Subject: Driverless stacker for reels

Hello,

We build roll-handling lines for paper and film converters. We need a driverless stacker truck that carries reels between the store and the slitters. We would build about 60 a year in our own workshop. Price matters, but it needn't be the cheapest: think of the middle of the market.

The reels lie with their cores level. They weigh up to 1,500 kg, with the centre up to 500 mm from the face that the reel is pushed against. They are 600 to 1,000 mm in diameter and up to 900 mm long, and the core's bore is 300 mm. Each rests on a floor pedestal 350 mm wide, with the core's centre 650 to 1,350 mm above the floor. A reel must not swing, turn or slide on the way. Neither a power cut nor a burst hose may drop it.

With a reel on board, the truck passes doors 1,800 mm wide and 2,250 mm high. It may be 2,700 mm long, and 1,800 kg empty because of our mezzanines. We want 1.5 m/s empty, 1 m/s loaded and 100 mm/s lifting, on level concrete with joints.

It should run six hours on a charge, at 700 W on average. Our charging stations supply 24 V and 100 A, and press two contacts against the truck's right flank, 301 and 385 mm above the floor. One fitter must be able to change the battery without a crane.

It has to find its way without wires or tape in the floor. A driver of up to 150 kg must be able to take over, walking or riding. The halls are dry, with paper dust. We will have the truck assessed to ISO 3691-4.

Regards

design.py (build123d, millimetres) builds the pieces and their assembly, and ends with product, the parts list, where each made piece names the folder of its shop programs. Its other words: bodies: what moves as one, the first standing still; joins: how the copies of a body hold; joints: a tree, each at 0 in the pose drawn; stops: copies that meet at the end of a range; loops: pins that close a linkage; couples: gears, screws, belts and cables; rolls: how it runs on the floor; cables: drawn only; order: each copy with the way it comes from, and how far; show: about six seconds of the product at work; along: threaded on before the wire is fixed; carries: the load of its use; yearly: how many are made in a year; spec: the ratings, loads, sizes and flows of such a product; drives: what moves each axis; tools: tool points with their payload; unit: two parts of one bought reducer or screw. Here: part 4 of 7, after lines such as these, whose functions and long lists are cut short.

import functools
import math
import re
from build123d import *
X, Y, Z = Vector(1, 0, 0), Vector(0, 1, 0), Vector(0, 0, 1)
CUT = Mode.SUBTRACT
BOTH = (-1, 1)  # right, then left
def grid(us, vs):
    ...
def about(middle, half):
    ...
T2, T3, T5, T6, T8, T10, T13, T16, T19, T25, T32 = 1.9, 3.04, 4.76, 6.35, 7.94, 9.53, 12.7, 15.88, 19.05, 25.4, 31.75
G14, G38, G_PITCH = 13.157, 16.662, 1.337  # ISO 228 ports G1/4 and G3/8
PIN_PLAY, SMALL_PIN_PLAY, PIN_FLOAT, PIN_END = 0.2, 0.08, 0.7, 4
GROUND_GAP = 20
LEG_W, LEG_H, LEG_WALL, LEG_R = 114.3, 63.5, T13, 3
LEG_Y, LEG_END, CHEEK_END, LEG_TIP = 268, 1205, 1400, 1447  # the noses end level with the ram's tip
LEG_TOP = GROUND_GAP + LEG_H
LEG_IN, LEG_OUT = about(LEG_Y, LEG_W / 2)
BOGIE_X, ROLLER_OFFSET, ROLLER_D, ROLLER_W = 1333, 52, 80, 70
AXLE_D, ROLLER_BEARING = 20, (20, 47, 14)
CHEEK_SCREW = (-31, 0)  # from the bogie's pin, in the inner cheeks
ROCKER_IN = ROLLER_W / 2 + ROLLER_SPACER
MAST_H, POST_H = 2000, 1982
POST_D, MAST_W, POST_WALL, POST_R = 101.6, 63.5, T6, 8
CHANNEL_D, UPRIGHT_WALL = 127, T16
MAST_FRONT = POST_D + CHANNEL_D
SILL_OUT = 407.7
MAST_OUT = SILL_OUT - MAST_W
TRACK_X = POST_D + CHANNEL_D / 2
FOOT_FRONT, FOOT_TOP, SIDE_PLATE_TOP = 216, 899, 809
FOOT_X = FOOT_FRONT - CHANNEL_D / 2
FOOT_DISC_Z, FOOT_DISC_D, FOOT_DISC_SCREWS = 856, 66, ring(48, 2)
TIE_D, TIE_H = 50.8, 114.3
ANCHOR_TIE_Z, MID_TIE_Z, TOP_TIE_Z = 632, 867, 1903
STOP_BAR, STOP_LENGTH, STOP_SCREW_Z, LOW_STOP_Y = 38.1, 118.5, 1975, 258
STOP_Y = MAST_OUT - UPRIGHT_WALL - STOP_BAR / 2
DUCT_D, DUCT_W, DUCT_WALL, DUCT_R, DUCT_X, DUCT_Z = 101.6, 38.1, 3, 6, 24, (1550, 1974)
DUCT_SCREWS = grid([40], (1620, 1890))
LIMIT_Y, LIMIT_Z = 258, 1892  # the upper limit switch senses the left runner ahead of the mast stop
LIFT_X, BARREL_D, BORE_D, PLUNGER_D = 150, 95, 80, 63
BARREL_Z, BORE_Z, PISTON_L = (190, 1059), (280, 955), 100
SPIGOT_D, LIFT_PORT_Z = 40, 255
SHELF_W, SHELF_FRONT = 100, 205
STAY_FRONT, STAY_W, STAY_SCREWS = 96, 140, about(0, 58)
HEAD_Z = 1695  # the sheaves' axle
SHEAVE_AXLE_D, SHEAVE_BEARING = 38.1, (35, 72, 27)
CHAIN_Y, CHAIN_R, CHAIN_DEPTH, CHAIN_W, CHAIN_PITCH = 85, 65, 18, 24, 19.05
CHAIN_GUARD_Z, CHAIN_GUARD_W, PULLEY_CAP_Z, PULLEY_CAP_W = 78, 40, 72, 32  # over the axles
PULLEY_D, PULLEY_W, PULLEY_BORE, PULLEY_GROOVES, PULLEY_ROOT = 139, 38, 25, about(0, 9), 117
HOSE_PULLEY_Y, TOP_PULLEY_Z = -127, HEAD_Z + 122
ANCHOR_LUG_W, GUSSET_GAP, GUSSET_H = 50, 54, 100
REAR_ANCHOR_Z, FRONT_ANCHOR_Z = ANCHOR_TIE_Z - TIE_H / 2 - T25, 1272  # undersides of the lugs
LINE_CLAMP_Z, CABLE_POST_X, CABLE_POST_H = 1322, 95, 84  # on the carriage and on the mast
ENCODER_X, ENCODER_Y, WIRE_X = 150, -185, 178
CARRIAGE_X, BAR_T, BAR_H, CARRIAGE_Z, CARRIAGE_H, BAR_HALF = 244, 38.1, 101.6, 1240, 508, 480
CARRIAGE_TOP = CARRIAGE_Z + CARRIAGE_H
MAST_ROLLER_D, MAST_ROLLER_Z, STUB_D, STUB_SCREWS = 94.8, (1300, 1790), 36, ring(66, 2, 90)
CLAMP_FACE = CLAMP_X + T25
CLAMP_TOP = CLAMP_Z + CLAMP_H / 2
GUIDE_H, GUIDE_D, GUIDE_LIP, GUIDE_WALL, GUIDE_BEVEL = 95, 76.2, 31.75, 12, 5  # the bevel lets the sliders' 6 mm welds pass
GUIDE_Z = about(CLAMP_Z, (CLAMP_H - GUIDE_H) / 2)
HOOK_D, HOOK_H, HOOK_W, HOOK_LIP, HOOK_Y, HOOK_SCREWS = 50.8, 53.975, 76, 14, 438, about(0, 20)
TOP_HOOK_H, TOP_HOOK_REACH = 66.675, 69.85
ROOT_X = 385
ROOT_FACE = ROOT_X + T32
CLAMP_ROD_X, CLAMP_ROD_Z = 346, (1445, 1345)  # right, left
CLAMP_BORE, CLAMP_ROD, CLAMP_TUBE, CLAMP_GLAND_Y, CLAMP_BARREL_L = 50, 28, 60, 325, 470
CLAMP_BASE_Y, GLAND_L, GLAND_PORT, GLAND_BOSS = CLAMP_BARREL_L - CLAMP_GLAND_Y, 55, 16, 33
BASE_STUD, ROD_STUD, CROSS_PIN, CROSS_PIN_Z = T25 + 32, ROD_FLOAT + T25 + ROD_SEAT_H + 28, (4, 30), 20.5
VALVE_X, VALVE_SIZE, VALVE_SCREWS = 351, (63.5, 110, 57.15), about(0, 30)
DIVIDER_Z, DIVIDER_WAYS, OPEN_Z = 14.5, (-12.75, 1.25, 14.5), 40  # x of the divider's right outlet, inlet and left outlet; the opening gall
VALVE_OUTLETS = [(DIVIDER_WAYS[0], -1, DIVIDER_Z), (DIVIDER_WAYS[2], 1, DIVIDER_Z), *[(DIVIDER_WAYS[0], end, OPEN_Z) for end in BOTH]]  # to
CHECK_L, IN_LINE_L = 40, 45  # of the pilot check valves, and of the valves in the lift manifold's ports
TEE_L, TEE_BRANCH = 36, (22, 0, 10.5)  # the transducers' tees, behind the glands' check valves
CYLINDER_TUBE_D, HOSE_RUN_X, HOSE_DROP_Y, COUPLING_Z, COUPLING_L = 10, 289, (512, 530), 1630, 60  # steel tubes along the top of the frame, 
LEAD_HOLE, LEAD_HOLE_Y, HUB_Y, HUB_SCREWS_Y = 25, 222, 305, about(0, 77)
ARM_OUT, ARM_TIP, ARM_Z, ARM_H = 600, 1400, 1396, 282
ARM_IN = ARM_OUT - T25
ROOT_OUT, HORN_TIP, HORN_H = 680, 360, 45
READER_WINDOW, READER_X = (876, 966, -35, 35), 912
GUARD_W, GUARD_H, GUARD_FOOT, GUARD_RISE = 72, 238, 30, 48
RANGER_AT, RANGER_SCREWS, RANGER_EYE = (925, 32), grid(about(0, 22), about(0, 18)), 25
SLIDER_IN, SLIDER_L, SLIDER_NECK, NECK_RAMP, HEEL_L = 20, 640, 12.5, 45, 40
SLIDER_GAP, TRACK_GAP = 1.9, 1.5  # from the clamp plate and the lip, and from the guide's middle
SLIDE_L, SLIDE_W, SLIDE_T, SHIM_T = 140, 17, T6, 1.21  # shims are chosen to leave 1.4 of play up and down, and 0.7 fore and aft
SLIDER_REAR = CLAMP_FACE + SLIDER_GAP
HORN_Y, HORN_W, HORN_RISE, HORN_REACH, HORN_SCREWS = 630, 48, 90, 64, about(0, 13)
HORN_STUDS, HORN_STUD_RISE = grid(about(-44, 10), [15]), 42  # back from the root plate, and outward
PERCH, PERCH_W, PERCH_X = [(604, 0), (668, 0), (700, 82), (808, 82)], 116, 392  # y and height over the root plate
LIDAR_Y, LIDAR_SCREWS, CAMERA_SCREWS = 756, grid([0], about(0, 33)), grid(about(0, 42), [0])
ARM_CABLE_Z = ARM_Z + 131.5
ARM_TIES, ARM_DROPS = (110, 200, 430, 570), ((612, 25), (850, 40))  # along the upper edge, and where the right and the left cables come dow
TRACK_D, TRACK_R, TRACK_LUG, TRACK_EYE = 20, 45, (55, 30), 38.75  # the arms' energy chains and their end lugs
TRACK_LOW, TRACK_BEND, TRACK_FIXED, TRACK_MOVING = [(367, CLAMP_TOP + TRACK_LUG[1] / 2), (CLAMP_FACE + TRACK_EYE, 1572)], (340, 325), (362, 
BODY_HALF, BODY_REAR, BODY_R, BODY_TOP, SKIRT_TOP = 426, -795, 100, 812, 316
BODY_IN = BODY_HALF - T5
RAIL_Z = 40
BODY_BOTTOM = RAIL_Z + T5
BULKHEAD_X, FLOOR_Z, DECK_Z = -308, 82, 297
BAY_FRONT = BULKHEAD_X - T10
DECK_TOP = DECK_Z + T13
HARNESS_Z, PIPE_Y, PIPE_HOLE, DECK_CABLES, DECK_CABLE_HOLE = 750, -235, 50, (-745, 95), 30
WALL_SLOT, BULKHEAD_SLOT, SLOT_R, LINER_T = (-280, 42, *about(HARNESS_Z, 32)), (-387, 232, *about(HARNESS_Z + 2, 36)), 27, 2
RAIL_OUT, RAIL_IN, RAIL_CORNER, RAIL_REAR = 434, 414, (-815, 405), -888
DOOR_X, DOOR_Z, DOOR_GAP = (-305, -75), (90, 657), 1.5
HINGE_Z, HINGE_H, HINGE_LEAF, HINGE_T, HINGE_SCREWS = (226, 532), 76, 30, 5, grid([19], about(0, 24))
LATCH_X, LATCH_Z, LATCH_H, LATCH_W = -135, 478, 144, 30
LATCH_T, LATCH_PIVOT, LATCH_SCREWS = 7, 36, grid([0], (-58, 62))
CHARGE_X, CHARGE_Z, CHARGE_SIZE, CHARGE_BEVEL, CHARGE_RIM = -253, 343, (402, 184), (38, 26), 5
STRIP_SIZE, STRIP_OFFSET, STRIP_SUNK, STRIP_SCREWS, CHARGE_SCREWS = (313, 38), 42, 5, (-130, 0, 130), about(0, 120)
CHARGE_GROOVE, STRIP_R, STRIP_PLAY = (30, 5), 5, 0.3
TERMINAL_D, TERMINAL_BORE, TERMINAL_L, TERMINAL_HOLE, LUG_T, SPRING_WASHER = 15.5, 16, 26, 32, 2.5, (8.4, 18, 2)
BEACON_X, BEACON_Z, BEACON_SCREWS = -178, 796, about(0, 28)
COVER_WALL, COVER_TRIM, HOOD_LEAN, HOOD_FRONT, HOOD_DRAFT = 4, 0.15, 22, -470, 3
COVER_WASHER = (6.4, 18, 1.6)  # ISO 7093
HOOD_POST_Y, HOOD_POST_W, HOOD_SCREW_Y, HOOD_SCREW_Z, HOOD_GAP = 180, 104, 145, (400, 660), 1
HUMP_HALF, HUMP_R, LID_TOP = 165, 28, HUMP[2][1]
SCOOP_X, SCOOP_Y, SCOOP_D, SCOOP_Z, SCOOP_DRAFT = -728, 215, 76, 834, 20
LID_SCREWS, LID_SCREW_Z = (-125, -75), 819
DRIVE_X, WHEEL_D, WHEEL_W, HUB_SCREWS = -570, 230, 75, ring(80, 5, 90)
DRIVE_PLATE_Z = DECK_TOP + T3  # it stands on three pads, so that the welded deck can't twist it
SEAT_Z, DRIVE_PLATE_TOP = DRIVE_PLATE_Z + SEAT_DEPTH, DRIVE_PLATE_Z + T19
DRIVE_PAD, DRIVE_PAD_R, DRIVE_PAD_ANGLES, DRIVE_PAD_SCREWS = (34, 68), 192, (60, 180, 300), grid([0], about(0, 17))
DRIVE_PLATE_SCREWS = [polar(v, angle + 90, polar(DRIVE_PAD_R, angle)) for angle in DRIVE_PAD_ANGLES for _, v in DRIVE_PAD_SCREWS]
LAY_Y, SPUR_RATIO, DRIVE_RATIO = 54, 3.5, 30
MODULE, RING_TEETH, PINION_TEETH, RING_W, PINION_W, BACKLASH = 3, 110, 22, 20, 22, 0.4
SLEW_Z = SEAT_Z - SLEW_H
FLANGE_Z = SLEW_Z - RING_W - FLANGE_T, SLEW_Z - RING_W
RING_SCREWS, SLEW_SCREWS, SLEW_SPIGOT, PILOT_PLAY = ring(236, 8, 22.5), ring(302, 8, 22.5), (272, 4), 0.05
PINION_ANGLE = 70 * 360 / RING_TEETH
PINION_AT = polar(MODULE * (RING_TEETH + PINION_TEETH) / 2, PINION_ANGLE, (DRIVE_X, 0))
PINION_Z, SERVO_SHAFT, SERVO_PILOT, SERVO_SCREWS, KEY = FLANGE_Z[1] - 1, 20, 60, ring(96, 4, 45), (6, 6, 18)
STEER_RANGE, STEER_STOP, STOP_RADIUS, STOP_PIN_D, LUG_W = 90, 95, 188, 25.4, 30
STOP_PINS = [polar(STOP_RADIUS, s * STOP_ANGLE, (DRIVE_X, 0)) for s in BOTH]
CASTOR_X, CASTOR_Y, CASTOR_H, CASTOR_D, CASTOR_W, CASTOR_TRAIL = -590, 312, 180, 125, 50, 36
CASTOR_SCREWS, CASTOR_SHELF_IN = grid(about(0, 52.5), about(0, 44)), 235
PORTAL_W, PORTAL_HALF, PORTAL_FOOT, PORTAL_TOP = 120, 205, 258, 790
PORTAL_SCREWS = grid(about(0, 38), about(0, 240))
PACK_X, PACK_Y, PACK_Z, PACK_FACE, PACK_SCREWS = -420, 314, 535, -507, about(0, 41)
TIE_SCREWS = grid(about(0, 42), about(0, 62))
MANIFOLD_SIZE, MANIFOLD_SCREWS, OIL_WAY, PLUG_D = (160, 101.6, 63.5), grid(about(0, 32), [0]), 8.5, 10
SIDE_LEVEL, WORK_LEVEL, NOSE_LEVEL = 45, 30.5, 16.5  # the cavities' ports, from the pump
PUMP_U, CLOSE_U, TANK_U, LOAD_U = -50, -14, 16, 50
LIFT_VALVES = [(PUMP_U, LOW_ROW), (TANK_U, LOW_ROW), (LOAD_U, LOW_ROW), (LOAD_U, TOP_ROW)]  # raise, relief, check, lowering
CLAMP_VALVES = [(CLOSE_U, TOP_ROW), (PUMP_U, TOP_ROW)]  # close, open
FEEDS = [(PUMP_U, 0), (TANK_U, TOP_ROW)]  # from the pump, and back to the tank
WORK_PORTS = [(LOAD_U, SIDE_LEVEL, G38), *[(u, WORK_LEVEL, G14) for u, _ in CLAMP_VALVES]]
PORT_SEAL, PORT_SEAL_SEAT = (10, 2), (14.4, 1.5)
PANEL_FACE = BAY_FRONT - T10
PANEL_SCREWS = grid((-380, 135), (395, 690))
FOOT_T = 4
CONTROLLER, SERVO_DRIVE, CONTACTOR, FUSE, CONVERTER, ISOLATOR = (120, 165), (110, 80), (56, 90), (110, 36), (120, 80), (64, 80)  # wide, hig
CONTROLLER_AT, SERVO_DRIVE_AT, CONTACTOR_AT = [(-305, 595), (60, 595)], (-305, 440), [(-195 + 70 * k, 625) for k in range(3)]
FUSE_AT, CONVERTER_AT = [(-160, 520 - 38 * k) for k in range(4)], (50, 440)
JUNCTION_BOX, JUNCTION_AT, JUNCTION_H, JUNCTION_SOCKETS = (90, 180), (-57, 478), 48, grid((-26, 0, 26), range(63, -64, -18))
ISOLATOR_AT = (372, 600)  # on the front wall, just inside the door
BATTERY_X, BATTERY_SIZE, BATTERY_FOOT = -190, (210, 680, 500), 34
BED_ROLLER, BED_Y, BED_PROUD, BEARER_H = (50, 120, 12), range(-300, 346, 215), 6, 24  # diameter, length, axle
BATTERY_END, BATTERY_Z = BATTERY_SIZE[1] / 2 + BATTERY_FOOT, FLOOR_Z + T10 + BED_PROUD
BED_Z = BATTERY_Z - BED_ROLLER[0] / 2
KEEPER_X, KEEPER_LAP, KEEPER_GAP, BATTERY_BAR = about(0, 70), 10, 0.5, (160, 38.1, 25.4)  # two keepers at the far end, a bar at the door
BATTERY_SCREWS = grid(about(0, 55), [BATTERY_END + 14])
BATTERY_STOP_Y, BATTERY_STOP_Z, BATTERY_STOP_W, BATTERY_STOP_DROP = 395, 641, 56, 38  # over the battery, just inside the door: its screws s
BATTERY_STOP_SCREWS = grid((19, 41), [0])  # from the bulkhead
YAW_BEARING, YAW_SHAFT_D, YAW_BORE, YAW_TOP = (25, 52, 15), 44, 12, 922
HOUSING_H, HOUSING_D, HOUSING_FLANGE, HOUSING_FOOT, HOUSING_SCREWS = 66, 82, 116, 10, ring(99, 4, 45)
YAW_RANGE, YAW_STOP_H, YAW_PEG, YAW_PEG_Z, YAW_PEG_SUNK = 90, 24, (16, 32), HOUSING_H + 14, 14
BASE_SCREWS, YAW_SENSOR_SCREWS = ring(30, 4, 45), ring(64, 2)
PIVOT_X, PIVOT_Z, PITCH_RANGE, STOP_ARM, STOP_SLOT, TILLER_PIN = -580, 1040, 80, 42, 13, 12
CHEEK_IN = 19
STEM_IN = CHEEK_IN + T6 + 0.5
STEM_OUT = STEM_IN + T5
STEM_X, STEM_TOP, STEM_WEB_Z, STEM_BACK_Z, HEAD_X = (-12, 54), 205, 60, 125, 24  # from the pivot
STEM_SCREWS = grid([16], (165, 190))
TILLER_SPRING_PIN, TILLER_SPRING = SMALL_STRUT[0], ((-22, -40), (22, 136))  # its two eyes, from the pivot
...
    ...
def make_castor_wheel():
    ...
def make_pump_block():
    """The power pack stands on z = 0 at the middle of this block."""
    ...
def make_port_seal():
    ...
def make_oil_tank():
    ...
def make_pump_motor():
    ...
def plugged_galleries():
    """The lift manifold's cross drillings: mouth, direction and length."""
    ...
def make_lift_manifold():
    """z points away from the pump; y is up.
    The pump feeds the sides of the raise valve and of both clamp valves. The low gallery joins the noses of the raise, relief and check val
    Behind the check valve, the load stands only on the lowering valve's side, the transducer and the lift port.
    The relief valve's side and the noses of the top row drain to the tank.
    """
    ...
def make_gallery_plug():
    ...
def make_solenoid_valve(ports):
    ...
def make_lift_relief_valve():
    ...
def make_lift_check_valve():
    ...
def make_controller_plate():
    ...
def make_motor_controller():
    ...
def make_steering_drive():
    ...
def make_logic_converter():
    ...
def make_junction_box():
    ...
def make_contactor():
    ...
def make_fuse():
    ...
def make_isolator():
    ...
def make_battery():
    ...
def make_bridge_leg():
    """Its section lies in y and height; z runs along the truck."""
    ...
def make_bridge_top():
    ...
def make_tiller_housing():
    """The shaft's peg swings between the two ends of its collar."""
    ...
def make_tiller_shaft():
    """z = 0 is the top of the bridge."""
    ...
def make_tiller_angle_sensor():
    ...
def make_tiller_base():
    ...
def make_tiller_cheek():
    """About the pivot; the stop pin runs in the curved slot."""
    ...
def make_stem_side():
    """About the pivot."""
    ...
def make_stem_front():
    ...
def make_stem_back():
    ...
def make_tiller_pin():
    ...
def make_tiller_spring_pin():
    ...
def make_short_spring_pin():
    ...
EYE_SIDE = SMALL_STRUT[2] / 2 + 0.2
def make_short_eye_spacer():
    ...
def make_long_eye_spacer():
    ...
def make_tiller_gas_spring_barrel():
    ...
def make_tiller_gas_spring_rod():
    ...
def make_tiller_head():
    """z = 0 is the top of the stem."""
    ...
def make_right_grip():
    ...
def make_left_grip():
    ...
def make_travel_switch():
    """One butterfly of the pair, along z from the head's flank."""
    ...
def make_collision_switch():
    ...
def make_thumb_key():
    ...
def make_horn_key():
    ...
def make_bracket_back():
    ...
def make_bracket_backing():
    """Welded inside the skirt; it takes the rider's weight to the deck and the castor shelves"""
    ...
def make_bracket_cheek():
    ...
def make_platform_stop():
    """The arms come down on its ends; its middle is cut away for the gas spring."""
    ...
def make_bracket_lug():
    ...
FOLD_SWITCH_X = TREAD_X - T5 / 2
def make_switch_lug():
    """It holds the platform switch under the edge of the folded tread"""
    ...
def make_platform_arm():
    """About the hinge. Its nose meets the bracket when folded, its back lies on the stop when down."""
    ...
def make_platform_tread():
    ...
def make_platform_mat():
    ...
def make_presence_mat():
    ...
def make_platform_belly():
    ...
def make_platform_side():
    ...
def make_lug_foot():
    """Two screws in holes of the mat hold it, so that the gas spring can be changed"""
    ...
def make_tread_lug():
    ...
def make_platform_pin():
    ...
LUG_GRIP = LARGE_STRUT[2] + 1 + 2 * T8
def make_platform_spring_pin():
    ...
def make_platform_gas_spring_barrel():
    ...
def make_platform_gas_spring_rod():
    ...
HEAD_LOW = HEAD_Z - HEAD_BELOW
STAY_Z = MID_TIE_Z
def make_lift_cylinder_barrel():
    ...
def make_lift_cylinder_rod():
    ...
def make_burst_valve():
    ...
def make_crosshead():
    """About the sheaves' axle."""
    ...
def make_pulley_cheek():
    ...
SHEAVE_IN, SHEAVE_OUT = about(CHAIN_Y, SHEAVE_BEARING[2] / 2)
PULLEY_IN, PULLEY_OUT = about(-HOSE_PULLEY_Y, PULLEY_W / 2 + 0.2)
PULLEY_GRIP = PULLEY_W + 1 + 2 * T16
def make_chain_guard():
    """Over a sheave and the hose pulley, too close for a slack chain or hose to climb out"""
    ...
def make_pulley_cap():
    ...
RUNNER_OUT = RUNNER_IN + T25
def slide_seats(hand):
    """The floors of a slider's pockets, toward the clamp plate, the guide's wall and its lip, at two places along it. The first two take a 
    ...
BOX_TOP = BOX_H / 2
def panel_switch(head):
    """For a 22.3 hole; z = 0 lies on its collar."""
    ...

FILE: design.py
def make_start_button():
    return panel_switch([(29.5, 11), (23, 11), (23, 14, 1), (0, 14)])


def make_emergency_stop_button():
    return panel_switch([(29.5, 11), (20, 11), (20, 20), (30, 20), (30, 34, 5), (0, 36)])


def make_contact_block():
    """With the ring that screws onto the switch from behind the panel."""
    with BuildPart() as contacts:
        drum(29, -14, 0)
        block(-15, 15, -19, 19, -46, -14, 2)
        drum(22, -14, 0, mode=CUT)
    return contacts.part


def make_stub_antenna():
    """On an M8 stud, folded down toward -y."""
    with BuildPart() as antenna:
        drum(8, -12, 0)
        drum(14, 0, 42)
        add(Solid.make_sphere(10, Plane((0, 0, 42)), angle1=-90, angle2=90))
        rod(18, (0, 0, 42), Vector(0, -0.9, 0.42), 52)
        rod(11, (0, 0, 42), Vector(0, -0.9, 0.42), 72)
    return antenna.part


def make_whip_antenna():
    with BuildPart() as antenna:
        drum(8, -12, 0)
        drum(14, 0, 36)
        add(Solid.make_cone(8, 4, 178, Plane((0, -9, 30), z_dir=Y)))
    return antenna.part


def make_speaker():
    half = SPEAKER_SIZE / 2
    with BuildPart() as speaker:
        block(-half, half, -half, half, 0, 20, 6)
        with BuildSketch(Plane.XY.offset(20)):
            for d in (60, 44, 28):
                Circle(d / 2)
                Circle(d / 2 - 3, mode=CUT)
        extrude(amount=-1.5, mode=CUT)
        for point in SPEAKER_SCREWS:
            drum(4, 0, 10, point, CUT)
    return speaker.part


def make_cable_gland():
    with BuildPart() as gland:
        drum(20, -9, 0)
        hexagon(24, 0, 6)
        drum(23, 6, 24)
        drum(13, -9, 24, mode=CUT)
    return gland.part


def make_gland_nut():
    with BuildPart() as nut:
        hexagon(26, 0, 5)
        drum(20, 0, 5, mode=CUT)
    return nut.part


# ---------------------------------------------------------------- places


def at(point, way=Z, x=None):
    return Plane(point, x_dir=x, z_dir=way).location


def flat(z, x=0, y=0):
    """A plate that lies level."""
    return Pos(x, y, z)


def side(y, x=0, z=0):
    """A plate that stands along the truck; its thickness runs to the right."""
    return at((x, y, z), -Y, X)


def across(x, y=0, z=0):
    """A plate that stands across the truck; its thickness runs forward."""
    return at((x, y, z), X, Y)


def sides(y, t, x=0, z=0):
    return [side(-y, x, z), side(y + t, x, z)]


def flats(z, t, x=0, y=0):
    """A level plate that is drawn for the left, and turned over for the right."""
    return [Pos(x, -y, z + t) * Rot(180, 0, 0), Pos(x, y, z)]


def on(places, points, z=0, flip=False):
    """Screws, nuts and the like at points of the piece at each place."""
    return [place * Pos(u, v, z) * Rot(180 * flip, 0, 0) for place in (places if isinstance(places, list) else [places]) for u, v in points]


def clips(pins, grip):
    return on(pins, [(0, 0)], grip + PIN_FLOAT + 0.05)


def strut(origin, spring):
    """A gas spring, from its upper eye toward its lower."""
    low, high = (Vector(origin[0] + u, 0, origin[1] + v) for u, v in spring)
    way = (low - high).normalized()
    return at(high, way, Y.cross(way))


def lay(piece, places):
    return [place * piece for place in places]


ROLLER_Z = ROLLER_D / 2
ROLLERS = grid(about(BOGIE_X, ROLLER_OFFSET), [-LEG_Y]) + grid(about(BOGIE_X, ROLLER_OFFSET), [LEG_Y])
ROLLER_BEARINGS = [at((x, y + s * (ROLLER_W / 2 - ROLLER_BEARING[2]), ROLLER_Z), Y * s) for x, y in ROLLERS for s in BOTH]
BOGIE_PINS = [at((BOGIE_X, s * LEG_OUT, ROLLER_Z), Y * -s) for s in BOTH]
LEG_CHEEKS = [Pos(0, s * LEG_Y, 0) * place for s in BOTH for place in sides(LEG_W / 2 - T13, T13, BOGIE_X, ROLLER_Z)]
FOOT_DISCS = [at((FOOT_X, s * SILL_OUT, FOOT_DISC_Z), Y * s, X) for s in BOTH]
POSTS = [(POST_D / 2, s * (MAST_OUT - MAST_W / 2)) for s in BOTH]
LIMIT_SWITCH = across(TIE_D, LIMIT_Y, LIMIT_Z)
LASER = Pos(LASER_X, 0, MOUNT_Z + T6 + LASER_RISE)
HEIGHT_ENCODER = Pos(ENCODER_X, ENCODER_Y, LEG_TOP)
DRIVE = Pos(DRIVE_X, 0, 0)
WHEEL = at((DRIVE_X, 0, AXLE_Z), Y, X)
SERVO = Pos(*PINION_AT, DRIVE_PLATE_TOP)
PINION = SERVO * Rot(0, 0, PINION_ANGLE - 180 + 180 / PINION_TEETH)
CASTORS = [Pos(CASTOR_X, s * CASTOR_Y, CASTOR_H) for s in BOTH]
PACK = Pos(PACK_X, PACK_Y, PACK_Z)
LIFT_MANIFOLD = at((PACK_FACE, PACK_Y, PACK_Z), -X, -Y)
PACK_PORTS = [LIFT_MANIFOLD * at((u, MANIFOLD_SIZE[1] / 2, w), Y) for u, w, _ in WORK_PORTS]
PACK_OUTLETS = on(PACK_PORTS, [(0, 0)], IN_LINE_L)
RAISE_VALVE, RELIEF_VALVE, HOLDING_VALVE, LOWERING_VALVE, CLOSE_VALVE, OPEN_VALVE = (LIFT_MANIFOLD * at((u, v, MANIFOLD_SIZE[2]), Z, X * math.copysign(1, v)) for u, v in LIFT_VALVES + CLAMP_VALVES)
LIFT_GAUGE = LIFT_MANIFOLD * at((LOAD_U, -MANIFOLD_SIZE[1] / 2, SIDE_LEVEL), -Y)
on_panel = lambda *points: [at((PANEL_FACE, y, z), -X, -Y) for y, z in points]
MAIN_FUSE, LOGIC_FUSE, STEERING_FUSE, CHARGE_FUSE = on_panel(*FUSE_AT)
PANEL_DEVICE_SCREWS = on(on_panel(*CONTROLLER_AT), foot_holes(CONTROLLER), FOOT_T) + [place for size, points in ((SERVO_DRIVE, [SERVO_DRIVE_AT]), (CONTACTOR, CONTACTOR_AT), (FUSE, FUSE_AT), (CONVERTER, [CONVERTER_AT]), (JUNCTION_BOX, [JUNCTION_AT])) for place in on(on_panel(*points), ear_holes(size), FOOT_T)]
CUT_OFF = at((-T10, *ISOLATOR_AT), -X, -Y)
BATTERY = Pos(BATTERY_X, 0, BATTERY_Z)
BATTERY_FLOOR = flat(FLOOR_Z, BATTERY_X)
BATTERY_STOP = side(BATTERY_STOP_Y, BULKHEAD_X, BATTERY_STOP_Z)
BED_ROLLERS = [across(BATTERY_X, y, BED_Z) for y in BED_Y]
HINGE_FRAME, HINGE_DOOR = ([at((HINGE_LINE, BODY_HALF + HINGE_T, z), Y, X * s) for z in HINGE_Z] for s in BOTH)
LATCH = at((LATCH_X, BODY_HALF, LATCH_Z), Y, -X)
CHARGER = side(-BODY_HALF, CHARGE_X, CHARGE_Z)
STRIPS = on(CHARGER, grid([0], about(0, STRIP_OFFSET)), T19 - STRIP_SUNK)
TERMINALS = on(STRIPS, [(0, 0)], -TERMINAL_L, True)
BEACON_BRACKET = at((BEACON_X, -BODY_HALF, BEACON_Z), -X, -Y)
BEACON = Pos(BEACON_X, -BODY_HALF - 21, BEACON_Z - 16 + T3)
SCANNER = Pos(SCANNER_X, 0, SCANNER_Z)
EDGE_Z = RAIL_Z + T5 / 2
COVER_SEATS = [at(point, HOOD_NORMAL) for point in HOOD_SCREWS] + [Pos(SCOOP_X, y, SCOOP_Z) for y in about(0, SCOOP_Y)]
GROMMETS = [at((BODY_REAR, *point), -X) for point in REAR_LEADS] + [side(-BODY_HALF, *BEACON_LEAD)]
YAW = Pos(DRIVE_X, 0, PORTAL_TOP)
YAW_BEARINGS = on(YAW, [(0, 0)], 3) + on(YAW, [(0, 0)], HOUSING_H - YAW_BEARING[2])
YAW_SENSOR = at((DRIVE_X, 0, PORTAL_TOP - T10), -Z, X)
TILLER_HEAD = Pos(PIVOT_X + HEAD_X, 0, PIVOT_Z + STEM_TOP)
pin_at = lambda origin, point, half: at((origin[0] + point[0], -half, origin[1] + point[1]), Y)
PIVOT, HINGE = (PIVOT_X, PIVOT_Z), (HINGE_X, HINGE_HEIGHT)
TILLER_PINS = [pin_at(PIVOT, (u, 0), STEM_OUT) for u in (0, STOP_ARM)]
TILLER_SPRING_PINS = [pin_at(PIVOT, TILLER_SPRING[0], CHEEK_IN + T6), pin_at(PIVOT, TILLER_SPRING[1], STEM_OUT)]
beside_eye = lambda point: [at((PIVOT_X + point[0], s * EYE_SIDE, PIVOT_Z + point[1]), Y * s) for s in BOTH]
TILLER_SWITCHES = [pin_at(PIVOT, point, CHEEK_IN) for point in BRAKE_SWITCHES]
FOLD_SWITCH = Pos(HINGE_X + FOLD_SWITCH_X, FOLD_SWITCH_Y, HINGE_HEIGHT + FOLD_SWITCH_Z)
LUG_FOOT_AT = across(HINGE_X + TREAD_X - T5 - T6, 0, HINGE_HEIGHT + PLATFORM_SPRING[1][1])
PLATFORM_SPRING_PINS = [pin_at(HINGE, point, LUG_GRIP / 2) for point in PLATFORM_SPRING]
PLATFORM_PINS = [at((HINGE_X, s * BRACKET_HALF, HINGE_HEIGHT), Y * -s) for s in BOTH]
LIFT = Pos(LIFT_X, 0, 0)
SHEAVE_BEARINGS = [at((LIFT_X, s * SHEAVE_IN, HEAD_Z), Y * s) for s in BOTH]
PULLEY_PIN = at((LIFT_X, -PULLEY_GRIP / 2, TOP_PULLEY_Z), Y)
ANCHORS = [Pos(LIFT_X + way * CHAIN_R, s * CHAIN_Y, z) for way, z in ((-1, REAR_ANCHOR_Z), (1, FRONT_ANCHOR_Z)) for s in BOTH]
CLAMP_PADS = [across(TIE_D, HOSE_PULLEY_Y, MID_TIE_Z), *[at((CARRIAGE_X, y, LINE_CLAMP_Z), -X, -Y) for y in (HOSE_PULLEY_Y, 0)]]
CABLE_POST = at((CABLE_POST_X, 0, STAY_Z + T19 / 2 + CABLE_POST_H), -X, -Y)
HOSE_CLAMPS, CABLE_CLAMPS = on(CLAMP_PADS[:2], [(0, 0)], T16), [CABLE_POST * Pos(0, 0, T10), CLAMP_PADS[2] * Pos(0, 0, T16)]  # on the mast, on the carriage
STUBS = [at((TRACK_X, s * RUNNER_OUT, z), Y * s, X) for s in BOTH for z in MAST_ROLLER_Z]
GUIDES = [at((CLAMP_FACE + GUIDE_D, 0, z + s * GUIDE_H / 2), Y * -s, -X) for z in GUIDE_Z for s in BOTH]
CLAMP_CYLINDERS = [at((CLAMP_ROD_X, -s * CLAMP_BASE_Y, z), Y * s, Z) for s, z in zip(BOTH, CLAMP_ROD_Z)]
GLAND_PORTS = [place * at((GLAND_BOSS, 0, CLAMP_BARREL_L - GLAND_L + GLAND_PORT), X) for place in CLAMP_CYLINDERS]

BASE_PORTS = on(CLAMP_CYLINDERS, [(0, 0)], -BASE_STUD, True)
ROD_NUTS = on(CLAMP_CYLINDERS, [(0, 0)], CLAMP_BASE_Y + ROOT_OUT)
VALVE = Pos(VALVE_X, 0, CLAMP_TOP)
HUB = Pos(VALVE_X, HUB_Y, CLAMP_TOP)
CHECK_VALVES = [VALVE * at((x, end * VALVE_SIZE[1] / 2, z), Y * end, Z) for x, end, z in VALVE_OUTLETS]
GAUGE_TEES = [place * at((0, 0, CHECK_L), Z, Y * -end) for end, place in zip(BOTH, CHECK_VALVES)]
VALVE_PORTS = on(GAUGE_TEES, [(0, 0)], TEE_L) + on(CHECK_VALVES[2:], [(0, 0)], CHECK_L)
CLAMP_GAUGES = [place * at(TEE_BRANCH, X, Z) for place in GAUGE_TEES]
DIVIDER = VALVE * at((-VALVE_SIZE[0] / 2, 0, DIVIDER_Z), -X, Y)
HOOK_CLAMPS = [Pos(HOSE_RUN_X, s * HOOK_Y, CARRIAGE_TOP + TOP_HOOK_H - HOOK_LIP) for s in BOTH]
COUPLINGS = [Pos(HOSE_RUN_X - u, s * y, COUPLING_Z) for u, y in zip(PULLEY_GROOVES, HOSE_DROP_Y) for s in BOTH]  # as the manifold's outlets
SLIDERS = [(hand, at((SLIDER_REAR, s * SLIDER_IN, z - s * hand * TRACK_GAP), Y * s, X)) for s in BOTH for hand, z in zip(BOTH, GUIDE_Z)]
SHIMS = [place * seat.location for hand, place in SLIDERS for seat in slide_seats(hand)[:4]]
SLIDES = [place * seat.offset(SHIM_T * (k < 4)).location for hand, place in SLIDERS for k, seat in enumerate(slide_seats(hand))]
TRACK_LUGS = [side(-TRACK_FIXED[0], TRACK_LOW[0][0] - TRACK_EYE, TRACK_LOW[0][1]), side(TRACK_FIXED[1] + T6, CLAMP_FACE, TRACK_LOW[1][1]), at((ROOT_X, TRACK_MOVING, TRACK_LOW[1][1] + 2 * TRACK_R), Y, -X)]
ties = lambda s, drop: [at((ROOT_FACE + u, s * ARM_OUT, ARM_CABLE_Z), Y * s, X) for u in ARM_TIES] + [at((ROOT_FACE + drop[0], s * ARM_OUT, ARM_Z + drop[1]), Y * s, Z)]
RIGHT_ARM, LEFT_ARM = sides(ARM_IN, T25, ROOT_FACE, ARM_Z)
ROOT_TOP = CLAMP_TOP - 2
HORN_STUD_PLACES = [Pos(ROOT_X + u, -HORN_Y - z, ROOT_TOP + HORN_RISE + T3) for u, z in HORN_STUDS]
CAMERA = Pos(PERCH_X, LIDAR_Y, ROOT_TOP + PERCH[-1][1])
READER = at((ROOT_FACE + READER_X, -ARM_OUT - GUARD_RISE, ARM_Z), Y, X)
RANGER = at((ROOT_FACE + RANGER_AT[0], ARM_OUT, ARM_Z + RANGER_AT[1]), Y, -X)
BOX = Pos(0, 0, BOX_Z)
CHASSIS = at((CHASSIS_FACE, 0, BOX_Z), -X, -Y)
BOX_BACK = at((BOX_REAR, 0, BOX_Z), -X, -Y)
BOX_SIDES = [at((0, s * BOX_HALF, BOX_Z), Y * s, X * -s) for s in BOTH]
BUTTONS = on(BOX_BACK, grid([-y for y in BUTTON_Y], [BUTTON_Z]))
STUB_ANTENNAS = on(BOX_BACK, REAR_ANTENNAS) + [place * Pos(-s * SIDE_ANTENNA[0], SIDE_ANTENNA[1], 0) for s, place in zip(BOTH, BOX_SIDES)]
WHIP, SPEAKER = on(BOX_SIDES[0], [WHIP_AT, SPEAKER_AT])
BOARD = CHASSIS * Pos(*BOARD_AT, 0)
GLAND_PLACES = [at((x, y, BOX_Z - BOX_TOP), -Z) for x, y in GLANDS]
O = [(0, 0)]

if __name__ == "__main__":
    assembly = Compound(children=[
        # Legs and mast
        *lay(make_leg(), [across(0, s * LEG_Y, GROUND_GAP + LEG_H / 2) for s in BOTH]),  # Leg
        *lay(make_leg_cheek(), LEG_CHEEKS[::3]),  # Leg cheek
        *lay(make_inner_leg_cheek(), LEG_CHEEKS[1:3]),  # Inner leg cheek
        *lay(make_button_screw(6, 10), [at((BOGIE_X + CHEEK_SCREW[0], s * LEG_IN, ROLLER_Z + CHEEK_SCREW[1]), Y * -s) for s in BOTH]),  # Cheek screw
        *lay(make_leg_nose(), [flat(GROUND_GAP, CHEEK_END, s * LEG_Y) for s in BOTH]),  # Leg nose
        *lay(make_rocker(), [Pos(0, s * LEG_Y, 0) * place for s in BOTH for place in sides(ROCKER_IN, T6, BOGIE_X, ROLLER_Z)]),  # Rocker
        *lay(make_bogie_stop(), [Pos(0, s * LEG_Y, 0) * place for s in BOTH for place in sides(LEG_W / 2 - T13 - T6, T6, BOGIE_X, ROLLER_Z)]),  # Bogie stop
        *lay(make_roller_axle(), [at((x, y - ROCKER_IN - T6, ROLLER_Z), Y) for x, y in ROLLERS]),  # Roller axle
        *lay(make_roller_spacer(), on(ROLLER_BEARINGS, O, ROLLER_BEARING[2])),  # Roller spacer
        *lay(make_roller_tube(), [at((x, y - ROLLER_W / 2 + ROLLER_BEARING[2], ROLLER_Z), Y) for x, y in ROLLERS]),  # Roller tube
        *lay(make_load_roller(), [at((x, y - ROLLER_W / 2, ROLLER_Z), Y) for x, y in ROLLERS]),  # Load roller
        *lay(make_inner_ring(*ROLLER_BEARING), ROLLER_BEARINGS),  # Roller bearing inner
        *lay(make_outer_ring(*ROLLER_BEARING), ROLLER_BEARINGS),  # Roller bearing outer
        *lay(make_bogie_pin(), BOGIE_PINS),  # Bogie pin
        *lay(make_circlip(20), clips(BOGIE_PINS, LEG_W) + clips(PLATFORM_PINS, PLATFORM_GRIP)),  # Circlip 20
        flat(LEG_TOP - T19) * make_sill(),  # Sill-1
        across(MAST_FRONT - T13, 0, GROUND_GAP) * make_sill_web(),  # Sill web-1
        *lay(make_outer_sill(), [flat(LEG_TOP - T19, 0, y) for y in (-SILL_OUT, LEG_OUT)]),  # Outer sill
        *lay(make_outer_web(), [across(FOOT_FRONT - T13, y, GROUND_GAP) for y in (-SILL_OUT, LEG_OUT)]),  # Outer web
        *lay(make_side_plate(), sides(SILL_OUT, T16, 0, GROUND_GAP)),  # Side plate
        *lay(make_foot_channel(), [at((FOOT_X, s * SILL_OUT, LEG_TOP), Z, X * -s) for s in BOTH]),  # Foot channel
        *lay(make_foot_cap(), [flat(FOOT_TOP, FOOT_X, s * (SILL_OUT - MAST_W / 2)) for s in BOTH]),  # Foot cap
        *lay(make_foot_disc(), FOOT_DISCS),  # Foot disc
        *lay(make_button_screw(6, 12), on(FOOT_DISCS, FOOT_DISC_SCREWS, T3)),  # Foot disc screw
        Pos(TRACK_X, -MAST_OUT, LEG_TOP) * make_right_upright(),  # Right upright-1
        at((TRACK_X, MAST_OUT, LEG_TOP), Z, -X) * make_left_upright(),  # Left upright-1
        Pos(*POSTS[0], LEG_TOP) * make_right_post(),  # Right post-1
        Pos(*POSTS[1], LEG_TOP) * make_left_post(),  # Left post-1
        *lay(make_post_cap(), [flat(POST_H, *point) for point in POSTS]),  # Post cap
        *lay(make_mast_tie(), [at((TIE_D / 2, 0, z), Y, Z) for z in (ANCHOR_TIE_Z, MID_TIE_Z)]),  # Mast tie
        at((TIE_D / 2, 0, TOP_TIE_Z), Y, Z) * make_top_tie(),  # Top tie-1
        across(0, 0, LEG_TOP) * make_bottom_tie(),  # Bottom tie-1
        flat(BARREL_Z[0] - T19, LIFT_X) * make_cylinder_shelf(),  # Cylinder shelf-1
        *lay(make_shelf_gusset(), sides(SHELF_W / 2 - T13 - 8, T13, 0, LEG_TOP)),  # Shelf gusset
        flat(STAY_Z - T19 / 2, TIE_D) * make_cylinder_stay(),  # Cylinder stay-1
        *lay(make_rear_anchor_lug(), ANCHORS[:2]),  # Rear anchor lug
        *lay(make_anchor_gusset(), [Pos(0, s * CHAIN_Y, 0) * place for s in BOTH for place in sides(GUSSET_GAP / 2, T13, TIE_D, REAR_ANCHOR_Z + T25)]),  # Anchor gusset
        CABLE_POST * make_cable_post(),  # Cable post-1
        *lay(make_mast_stop(), [Pos(MAST_FRONT - UPRIGHT_WALL - STOP_BAR / 2, s * STOP_Y, STOP_SCREW_Z + 20 - STOP_LENGTH) for s in BOTH]),  # Mast stop
        *lay(make_cap_screw(12, 40), [at((MAST_FRONT, s * STOP_Y, STOP_SCREW_Z), X) for s in BOTH]),  # Mast stop screw
        *lay(make_carriage_stop(), [Pos(TRACK_X, s * LOW_STOP_Y, LEG_TOP) for s in BOTH]),  # Carriage stop
        Pos(DUCT_X, -MAST_OUT - DUCT_W / 2, DUCT_Z[0]) * make_mast_duct(),  # Mast duct-1
        *lay(make_cap_screw(6, 12), on(side(-MAST_OUT), DUCT_SCREWS, DUCT_WALL)),  # Duct screw
        *lay(make_box_rail(), [at((BOX_FRONT / 2, 0, BOX_Z + v), Y, Z) for _, v in BOX_SCREWS[:2]]),  # Box rail
        side(0, 0, MOUNT_Z) * make_laser_mount(),  # Laser mount-1
        *lay(make_mount_gusset(), sides(MOUNT_GUSSET_Y - T6 / 2, T6, 0, MOUNT_Z)),  # Mount gusset
        *lay(make_cap_screw(6, 16), on(across(TIE_D), MOUNT_SCREWS, T6)),  # Mount screw
        *lay(make_laser_spacer(), on(LASER, LASER_SCREWS, -LASER_RISE)),  # Laser spacer
        LASER * make_navigation_laser(),  # Navigation laser-1
        *lay(make_cap_screw(5, 30), on(Pos(LASER_X, 0, MOUNT_Z), LASER_SCREWS, flip=True)),  # Laser screw
        LIMIT_SWITCH * make_lift_limit_switch(),  # Lift limit switch-1
        *lay(make_cap_screw(5, 12), on(LIMIT_SWITCH, grid([0], about(0, 30)), FOOT_T)),  # Limit switch screw
        # Power unit
        Pos() * make_body_shell(),  # Body shell-1
        *lay(make_grommet(GROMMET_D, 7), GROMMETS),  # Grommet
        across(0, PIPE_Y, LIFT_PORT_Z + 10) * make_grommet(PIPE_HOLE, 12),  # Pipe grommet-1
        Pos(*DECK_CABLES, DECK_TOP) * make_grommet(DECK_CABLE_HOLE, 12),  # Deck grommet-1
        across(0) * make_edge_trim(WALL_SLOT),  # Wall edge trim-1
        across(BULKHEAD_X) * make_edge_trim(BULKHEAD_SLOT),  # Bulkhead edge trim-1
        across(-T10) * make_front_wall(),  # Front wall-1
        BATTERY_FLOOR * make_battery_floor(),  # Battery floor-1
        *lay(make_roller_bearer(), [across(BATTERY_X + u, 0, FLOOR_Z) for u in (-BED_AXLE_HALF - T6, BED_AXLE_HALF)]),  # Roller bearer
        *lay(make_bed_roller(), BED_ROLLERS),  # Battery roller
        *lay(make_bed_roller_axle(), BED_ROLLERS),  # Battery roller axle
        *lay(make_cap_screw(8, 16), on(BED_ROLLERS, O, -BED_AXLE_HALF - T6, True) + on(BED_ROLLERS, O, BED_AXLE_HALF + T6)),  # Battery roller screw
        *lay(make_battery_guide(), [across(BATTERY_X + s * (BATTERY_SIZE[0] / 2 + KEEPER_GAP + T6 / 2) - T6 / 2, 0, FLOOR_Z + T10) for s in BOTH]),  # Battery guide
        *lay(make_battery_keeper(), [across(BATTERY_X + u - T10 / 2, -BATTERY_END, FLOOR_Z + T10) for u in KEEPER_X]),  # Battery keeper
        across(BAY_FRONT) * make_bulkhead(),  # Bulkhead-1
        BATTERY_STOP * Pos(0, 0, -T13) * make_battery_stop_bracket(),  # Battery stop bracket-1
        flat(DECK_Z, DRIVE_X) * make_deck(),  # Deck-1
        *lay(make_drive_pad(), [DRIVE * Rot(0, 0, angle) * Pos(DRIVE_PAD_R, 0, DECK_TOP) for angle in DRIVE_PAD_ANGLES]),  # Drive pad
        *lay(make_castor_shelf(), flats(CASTOR_H, T13, CASTOR_X, CASTOR_Y)),  # Castor shelf
        flat(RAIL_Z) * make_bumper_rail(),  # Bumper rail-1
        *lay(make_side_safety_edge(), [at(((BODY_REAR + 10) / 2, s * RAIL_OUT, EDGE_Z), X * s, Y * s) for s in BOTH]),  # Side safety edge
        flat(EDGE_Z) * make_rear_safety_edge(),  # Rear safety edge-1
        side(BODY_HALF, *DOOR_MID) * make_door(),  # Door-1
        side(BODY_IN, DOOR_MID[0], DOOR_Z[1]) * make_door_stop(),  # Door stop-1
        *lay(make_hinge_frame_leaf(), HINGE_FRAME),  # Hinge frame leaf
        *lay(make_hinge_door_leaf(), HINGE_DOOR),  # Hinge door leaf
        *lay(make_sunk_screw(5, 10), on(HINGE_FRAME + HINGE_DOOR, HINGE_SCREWS)),  # Hinge screw
        LATCH * make_latch_housing(),  # Latch housing-1
        LATCH * Pos(0, LATCH_PIVOT, 0) * make_latch_lever(),  # Latch lever-1
        LATCH * Pos(0, LATCH_PIVOT, 0) * make_latch_tongue(),  # Latch tongue-1
        *lay(make_button_screw(4, 10), on(LATCH, LATCH_SCREWS, -T5, True)),  # Latch screw
        CHARGER * make_charging_plate(),  # Charging plate-1
        *lay(make_charging_strip(), STRIPS),  # Charging strip
        *lay(make_sunk_screw(6, 20), on(STRIPS, grid(STRIP_SCREWS[::2], [0]), T8)),  # Strip screw
        *lay(make_sunk_screw(8, 50), on(STRIPS, O, T8)),  # Strip terminal screw
        *lay(make_terminal_sleeve(), on(STRIPS, O, flip=True)),  # Terminal sleeve
        *lay(make_grommet(TERMINAL_HOLE, 4.5), [at((CHARGE_X, -BODY_IN, z), Y) for z in about(CHARGE_Z, STRIP_OFFSET)]),  # Terminal bush
        *lay(make_cable_lug(), TERMINALS),  # Cable lug
        *lay(make_terminal_washer(), on(TERMINALS, O, LUG_T)),  # Terminal washer
        *lay(make_nut(8), on(TERMINALS, O, LUG_T + SPRING_WASHER[2])),  # Strip terminal nut
        *lay(make_button_screw(5, 20), on(CHARGER, grid(CHARGE_SCREWS, [0]), T19 - CHARGE_GROOVE[1])),  # Charging plate screw
        BEACON_BRACKET * make_beacon_bracket(),  # Beacon bracket-1
        *lay(make_button_screw(5, 8), on(side(-BODY_HALF, BEACON_X, BEACON_Z), grid(BEACON_SCREWS, [0]), T3)),  # Beacon bracket screw
        BEACON * make_status_beacon(),  # Status beacon-1
        BEACON * Pos(0, 0, -T3) * Rot(180, 0, 0) * make_nut(8),  # Beacon nut-1
        across(SCANNER_X - SCANNER_HALF, 0, BODY_BOTTOM) * make_scanner_bracket(),  # Scanner bracket-1
        SCANNER * make_rear_scanner(),  # Rear scanner-1
        *lay(make_cap_screw(4, 10), on(SCANNER, SCANNER_SCREWS, FOOT_T)),  # Scanner screw
        # Covers
        Pos() * make_rear_hood(),  # Rear hood-1
        side(-HOOD_POST_Y) * make_right_hood_post(),  # Right hood post-1
        side(HOOD_POST_Y) * make_left_hood_post(),  # Left hood post-1
        *lay(make_button_screw(6, 12), on(COVER_SEATS[:4], O, COVER_WASHER[2])),  # Hood screw
        Pos() * make_top_lid(),  # Top lid-1
        flat(LID_TOP - (COVER_WALL + T10) / 2) * make_lid_insert(),  # Lid insert-1
        *lay(make_button_screw(6, 12), on(COVER_SEATS[4:], O, COVER_WASHER[2])),  # Top lid screw
        *lay(make_cover_washer(), COVER_SEATS),  # Cover washer
        Pos() * make_battery_lid(),  # Battery lid-1
        *lay(make_lid_tab(), sides(BODY_IN - T5, T5, sum(LID_SCREWS) / 2, LID_SCREW_Z)),  # Lid tab
        *lay(make_button_screw(5, 12), [at((x, s * LID_SIDE, LID_SCREW_Z), Y * s) for s in BOTH for x in LID_SCREWS]),  # Battery lid screw
        # Drive and steering
        DRIVE * make_drive_gearbox_housing(),  # Drive gearbox housing-1
        DRIVE * Pos(0, LAY_Y, 0) * make_drive_lay_shaft(),  # Drive lay shaft-1
        WHEEL * make_drive_wheel_shaft(),  # Drive wheel shaft-1
        *lay(make_drive_taper_bearing(), on(WHEEL, O, 49) + on(WHEEL, O, 118, True)),  # Drive taper bearing
        WHEEL * Pos(0, 0, 42) * make_drive_shaft_seal(),  # Drive shaft seal-1
        WHEEL * make_drive_wheel(),  # Drive wheel-1
        *lay(make_cap_screw(10, 25), on(WHEEL, HUB_SCREWS, 8, True)),  # Wheel screw
        DRIVE * make_traction_motor_stator(),  # Traction motor stator-1
        DRIVE * make_traction_motor_rotor(),  # Traction motor rotor-1
        DRIVE * make_traction_brake(),  # Traction brake-1
        DRIVE * make_traction_encoder(),  # Traction encoder-1
        flat(FLANGE_Z[1], DRIVE_X) * make_ring_gear(),  # Ring gear-1
        flat(SLEW_Z, DRIVE_X) * make_slewing_inner_ring(),  # Slewing bearing inner-1
        flat(SLEW_Z, DRIVE_X) * make_slewing_outer_ring(),  # Slewing bearing outer-1
        *lay(make_cap_screw(8, 55), on(DRIVE, RING_SCREWS, SLEW_Z + 25)),  # Ring gear screw
        flat(DRIVE_PLATE_Z, DRIVE_X) * make_drive_plate(),  # Drive plate-1
        *lay(make_cap_screw(10, 35), on(DRIVE, DRIVE_PLATE_SCREWS, DRIVE_PLATE_TOP)),  # Drive plate screw
        *lay(make_cap_screw(10, 35), on(DRIVE, SLEW_SCREWS, DRIVE_PLATE_TOP)),  # Slewing screw
        SERVO * make_steering_gearbox(),  # Steering gearbox-1
        SERVO * make_steering_servo_motor(),  # Steering servo motor-1
        SERVO * make_steering_servo_rotor(),  # Steering servo rotor-1
        PINION * make_steering_output_shaft(),  # Steering output shaft-1
        PINION * Pos(0, 0, SERVO_END + 1.5) * make_steering_key(),  # Steering key-1
        PINION * Pos(0, 0, PINION_Z - DRIVE_PLATE_TOP) * make_steering_pinion(),  # Steering pinion-1
        Pos(*PINION_AT, PINION_Z - 3) * make_pinion_washer(),  # Pinion washer-1
        at((*PINION_AT, PINION_Z - 3), -Z) * make_cap_screw(6, 20),  # Pinion screw with thread lock-1
        *lay(make_cap_screw(6, 20), on(SERVO, SERVO_SCREWS, 10)),  # Servo screw
        *lay(make_steering_stop(), [Pos(*point, FLANGE_Z[0]) for point in STOP_PINS]),  # Steering stop
        Pos(DRIVE_X + STOP_RADIUS, 0, DECK_TOP) * make_centre_switch(),  # Centre switch-1
        *lay(make_castor_plate(), CASTORS),  # Castor plate
        *lay(make_castor_fork(), CASTORS),  # Castor fork

        *lay(make_castor_wheel(), [place * at((CASTOR_AXLE[0], 0, CASTOR_AXLE[1]), Y) for place in CASTORS]),  # Castor wheel
        *lay(make_cap_screw(10, 20), on(CASTORS, CASTOR_SCREWS, -8, True)),  # Castor screw
        # Hydraulics and power
        PACK * make_pump_block(),  # Pump block-1
        PACK * make_oil_tank(),  # Oil tank-1
        PACK * make_pump_motor(),  # Pump motor-1
        *lay(make_cap_screw(8, 100), on(PACK, TIE_SCREWS, 46)),  # Pump tie screw
        *lay(make_cap_screw(10, 30), on(across(BULKHEAD_X, PACK_Y, PACK_Z), grid(PACK_SCREWS, [0]))),  # Pump screw
        LIFT_MANIFOLD * make_lift_manifold(),  # Lift manifold-1
        *lay(make_port_seal(), on(LIFT_MANIFOLD, FEEDS, -PORT_SEAL_SEAT[1] / 2)),  # Port seal
        *lay(make_cap_screw(8, 80), on(LIFT_MANIFOLD, MANIFOLD_SCREWS, MANIFOLD_SIZE[2])),  # Lift manifold screw
        *lay(make_gallery_plug(), [LIFT_MANIFOLD * at(mouth, -way) for mouth, way, _ in plugged_galleries()]),  # Gallery plug
        RAISE_VALVE * make_solenoid_valve(2),  # Raise valve-1
        RELIEF_VALVE * make_lift_relief_valve(),  # Lift relief valve-1
        HOLDING_VALVE * make_lift_check_valve(),  # Lift check valve-1
        LOWERING_VALVE * make_solenoid_valve(2),  # Lowering valve-1
        *lay(make_solenoid_valve(3), [CLOSE_VALVE, OPEN_VALVE]),  # Clamp valve
        PACK_PORTS[0] * make_in_line_valve(G38, 24, IN_LINE_L),  # Lowering flow valve-1
        PACK_PORTS[1] * make_in_line_valve(G14, 22, IN_LINE_L),  # Clamp pressure valve-1
        PACK_PORTS[2] * make_in_line_valve(G14, 22, IN_LINE_L),  # Opening pressure valve-1
        PACK_OUTLETS[0] * make_hose_fitting(G38),  # Lift hose fitting-1
        *lay(make_hose_fitting(G14), PACK_OUTLETS[1:]),  # Clamp hose fitting
        *lay(make_hose_fitting(G14), VALVE_PORTS + GLAND_PORTS + BASE_PORTS),  # Clamp tube fitting
        across(PANEL_FACE) * make_controller_plate(),  # Controller plate-1
        *lay(make_cap_screw(8, 20), on(across(PANEL_FACE), PANEL_SCREWS, flip=True)),  # Controller plate screw
        on_panel(CONTROLLER_AT[0])[0] * make_motor_controller(),  # Traction controller-1
        on_panel(CONTROLLER_AT[1])[0] * make_motor_controller(),  # Pump controller-1
        on_panel(SERVO_DRIVE_AT)[0] * make_steering_drive(),  # Steering drive-1
        *lay(make_contactor(), on_panel(*CONTACTOR_AT)),  # Contactor
        MAIN_FUSE * make_fuse(),  # Main fuse-1
        LOGIC_FUSE * make_fuse(),  # Logic fuse-1
        STEERING_FUSE * make_fuse(),  # Steering fuse-1
        CHARGE_FUSE * make_fuse(),  # Charging fuse-1
        on_panel(CONVERTER_AT)[0] * make_logic_converter(),  # Logic converter-1
        on_panel(JUNCTION_AT)[0] * make_junction_box(),  # Junction box-1
        CUT_OFF * make_isolator(),  # Isolator-1
        *lay(make_cap_screw(5, 12), on(CUT_OFF, ear_holes(ISOLATOR), FOOT_T)),  # Isolator screw
        *lay(make_cap_screw(5, 12), PANEL_DEVICE_SCREWS),  # Device screw
        BATTERY * make_battery(),  # Battery-1
        across(BATTERY_X, BATTERY_END, FLOOR_Z + T10) * make_battery_bar(),  # Battery bar-1
        *lay(make_cap_screw(10, 35), on(BATTERY_FLOOR, BATTERY_SCREWS, T10 + BATTERY_BAR[2])),  # Battery screw
        BATTERY_STOP * make_battery_stop(),  # Battery stop-1
        *lay(make_cap_screw(8, 25), on(BATTERY_STOP, BATTERY_STOP_SCREWS, -T13, True)),  # Battery stop screw
        # Tiller
        *lay(make_bridge_leg(), [at((DRIVE_X, 0, DECK_TOP), X * s, Y * s) for s in BOTH]),  # Bridge leg
        flat(PORTAL_TOP - T10, DRIVE_X) * make_bridge_top(),  # Bridge top-1
        *lay(make_cap_screw(10, 20), on(DRIVE, PORTAL_SCREWS, DECK_TOP + T6)),  # Bridge screw
        YAW * make_tiller_housing(),  # Tiller housing-1
        *lay(make_cap_screw(8, 20), on(YAW, HOUSING_SCREWS, HOUSING_FOOT)),  # Tiller housing screw
        *lay(make_inner_ring(*YAW_BEARING), YAW_BEARINGS),  # Tiller bearing inner
        *lay(make_outer_ring(*YAW_BEARING), YAW_BEARINGS),  # Tiller bearing outer
        YAW * make_tiller_shaft(),  # Tiller shaft-1
        *lay(make_circlip(25), [YAW * Pos(0, 0, 1.75), at((LIFT_X, -PULLEY_OUT - 0.05, HEAD_Z), -Y), *clips([PULLEY_PIN], PULLEY_GRIP)]),  # Circlip 25
        YAW * at((YAW_SHAFT_D / 2 - YAW_PEG_SUNK, 0, YAW_PEG_Z), X) * make_dowel(*YAW_PEG),  # Yaw peg-1
        YAW_SENSOR * make_tiller_angle_sensor(),  # Tiller angle sensor-1
        *lay(make_cap_screw(4, 10), on(YAW_SENSOR, YAW_SENSOR_SCREWS, FOOT_T)),  # Angle sensor screw
        flat(YAW_TOP, DRIVE_X) * make_tiller_base(),  # Tiller base-1
        *lay(make_cap_screw(6, 25), on(DRIVE, BASE_SCREWS, YAW_TOP + T13)),  # Tiller base screw
        *lay(make_tiller_cheek(), sides(CHEEK_IN, T6, *PIVOT)),  # Tiller cheek
        *lay(make_barrel_switch(8, 13, T6 - 0.5, 14), TILLER_SWITCHES),  # Tiller brake switch
        *lay(make_stem_side(), sides(STEM_IN, T5, *PIVOT)),  # Stem side
        across(PIVOT_X + STEM_X[1] - T5, 0, PIVOT_Z) * make_stem_front(),  # Stem front-1
        across(PIVOT_X + STEM_X[0], 0, PIVOT_Z) * make_stem_back(),  # Stem back-1
        *lay(make_tiller_pin(), TILLER_PINS),  # Tiller pin
        *lay(make_circlip(12), clips(TILLER_PINS, 2 * STEM_OUT)),  # Circlip 12
        TILLER_SPRING_PINS[0] * make_short_spring_pin(),  # Short spring pin-1
        TILLER_SPRING_PINS[1] * make_tiller_spring_pin(),  # Tiller spring pin-1
        *lay(make_circlip(6), clips(TILLER_SPRING_PINS[:1], 2 * (CHEEK_IN + T6)) + clips(TILLER_SPRING_PINS[1:], 2 * STEM_OUT)),  # Circlip 6
        *lay(make_short_eye_spacer(), beside_eye(TILLER_SPRING[0])),  # Short eye spacer
        *lay(make_long_eye_spacer(), beside_eye(TILLER_SPRING[1])),  # Long eye spacer
        strut(PIVOT, TILLER_SPRING) * make_tiller_gas_spring_barrel(),  # Tiller gas spring barrel-1
        strut(PIVOT, TILLER_SPRING) * make_tiller_gas_spring_rod(),  # Tiller gas spring rod-1
        TILLER_HEAD * make_tiller_head(),  # Tiller head-1
        TILLER_HEAD * make_right_grip(),  # Right grip-1
        TILLER_HEAD * make_left_grip(),  # Left grip-1
        *lay(make_travel_switch(), [TILLER_HEAD * at((-4, s * 38, 192), Y * s, X) for s in BOTH]),  # Travel switch
        TILLER_HEAD * make_collision_switch(),  # Collision switch-1
        *lay(make_thumb_key(), [TILLER_HEAD * across(12, s * 80, 84) * Rot(0, 0, -30 * s) for s in BOTH]),  # Thumb key
        TILLER_HEAD * across(52, 0, 150) * make_horn_key(),  # Horn key-1
        *lay(make_button_screw(6, 20), [at((PIVOT_X + x, s * STEM_OUT, PIVOT_Z + z), Y * s) for s in BOTH for x, z in STEM_SCREWS]),  # Tiller head screw
        # Platform
        across(BODY_REAR - T10, 0, sum(BRACKET_Z) / 2) * make_bracket_back(),  # Bracket back-1
        across(BODY_REAR + T5) * make_bracket_backing(),  # Bracket backing-1
        *lay(make_cap_screw(10, 25), on(across(BODY_REAR - T10), BRACKET_SCREWS, flip=True)),  # Bracket screw
        *lay(make_bracket_cheek(), sides(BRACKET_HALF - T13, T13, *HINGE)),  # Bracket cheek
        across(HINGE_X + PLATFORM_STOP_X, 0, HINGE_HEIGHT) * make_platform_stop(),  # Platform stop-1
        FOLD_SWITCH * make_switch_lug(),  # Switch lug-1
        FOLD_SWITCH * Rot(180, 0, 0) * make_barrel_switch(12, 17, NECK_Z - FOLD_SWITCH_Z - 2, 16),  # Platform switch-1
        *lay(make_bracket_lug(), sides(LUG_GRIP / 2 - T8, T8, HINGE_X + PLATFORM_SPRING[0][0], HINGE_HEIGHT + PLATFORM_SPRING[0][1])),  # Bracket lug
        *lay(make_platform_arm(), sides(PLATFORM_ARM_OUT - T13, T13, *HINGE)),  # Platform arm
        across(HINGE_X + TREAD_X - T5, 0, HINGE_HEIGHT) * make_platform_tread(),  # Platform tread-1
        across(HINGE_X + TREAD_X, 0, HINGE_HEIGHT) * make_presence_mat(),  # Presence mat-1
        across(HINGE_X + TREAD_X + PRESENCE_T, 0, HINGE_HEIGHT) * make_platform_mat(),  # Platform mat-1
        side(0, *HINGE) * make_platform_belly(),  # Platform belly-1
        *lay(make_platform_side(), sides(TREAD_HALF - T3, T3, *HINGE)),  # Platform side
        *lay(make_tread_lug(), sides(LUG_GRIP / 2 - T8, T8, HINGE_X + PLATFORM_SPRING[1][0], HINGE_HEIGHT + PLATFORM_SPRING[1][1])),  # Tread lug
        *lay(make_platform_pin(), PLATFORM_PINS),  # Platform pin
        *lay(make_platform_spring_pin(), PLATFORM_SPRING_PINS),  # Platform spring pin
        *lay(make_circlip(8), clips(PLATFORM_SPRING_PINS, LUG_GRIP)),  # Circlip 8
        LUG_FOOT_AT * make_lug_foot(),  # Lug foot-1
        *lay(make_button_screw(6, 12), on(LUG_FOOT_AT, LUG_FOOT_SCREWS, T6 + T5)),  # Lug foot screw
        strut(HINGE, PLATFORM_SPRING) * make_platform_gas_spring_barrel(),  # Platform gas spring barrel-1
        strut(HINGE, PLATFORM_SPRING) * make_platform_gas_spring_rod(),  # Platform gas spring rod-1
        # Lift
        LIFT * make_lift_cylinder_barrel(),  # Lift cylinder barrel-1
        LIFT * make_lift_cylinder_rod(),  # Lift cylinder rod-1
        *lay(make_cap_screw(8, 25), [at((STAY_FRONT + 10, y, STAY_Z), X) for y in STAY_SCREWS]),  # Stay screw
        at((LIFT_X, -54, LIFT_PORT_Z), -Y) * make_burst_valve(),  # Burst valve-1
        Pos(LIFT_X, 0, HEAD_Z) * make_crosshead(),  # Crosshead-1
        *lay(make_set_screw(8, 12), [at((LIFT_X - SHEAVE_AXLE_D / 2 - 12, 0, HEAD_Z), -X), at((LIFT_X - SPIGOT_D / 2 - 12, 0, HEAD_LOW + 17), -X)]),  # Crosshead set screw
        *lay(make_pulley_cheek(), sides(PULLEY_GRIP / 2 - T16, T16, LIFT_X, TOP_PULLEY_Z)),  # Pulley cheek
        *lay(make_chain_guard(), flats(HEAD_Z + CHAIN_GUARD_Z, T8, LIFT_X)),  # Chain guard
        flat(TOP_PULLEY_Z + PULLEY_CAP_Z, LIFT_X) * make_pulley_cap(),  # Pulley cap-1
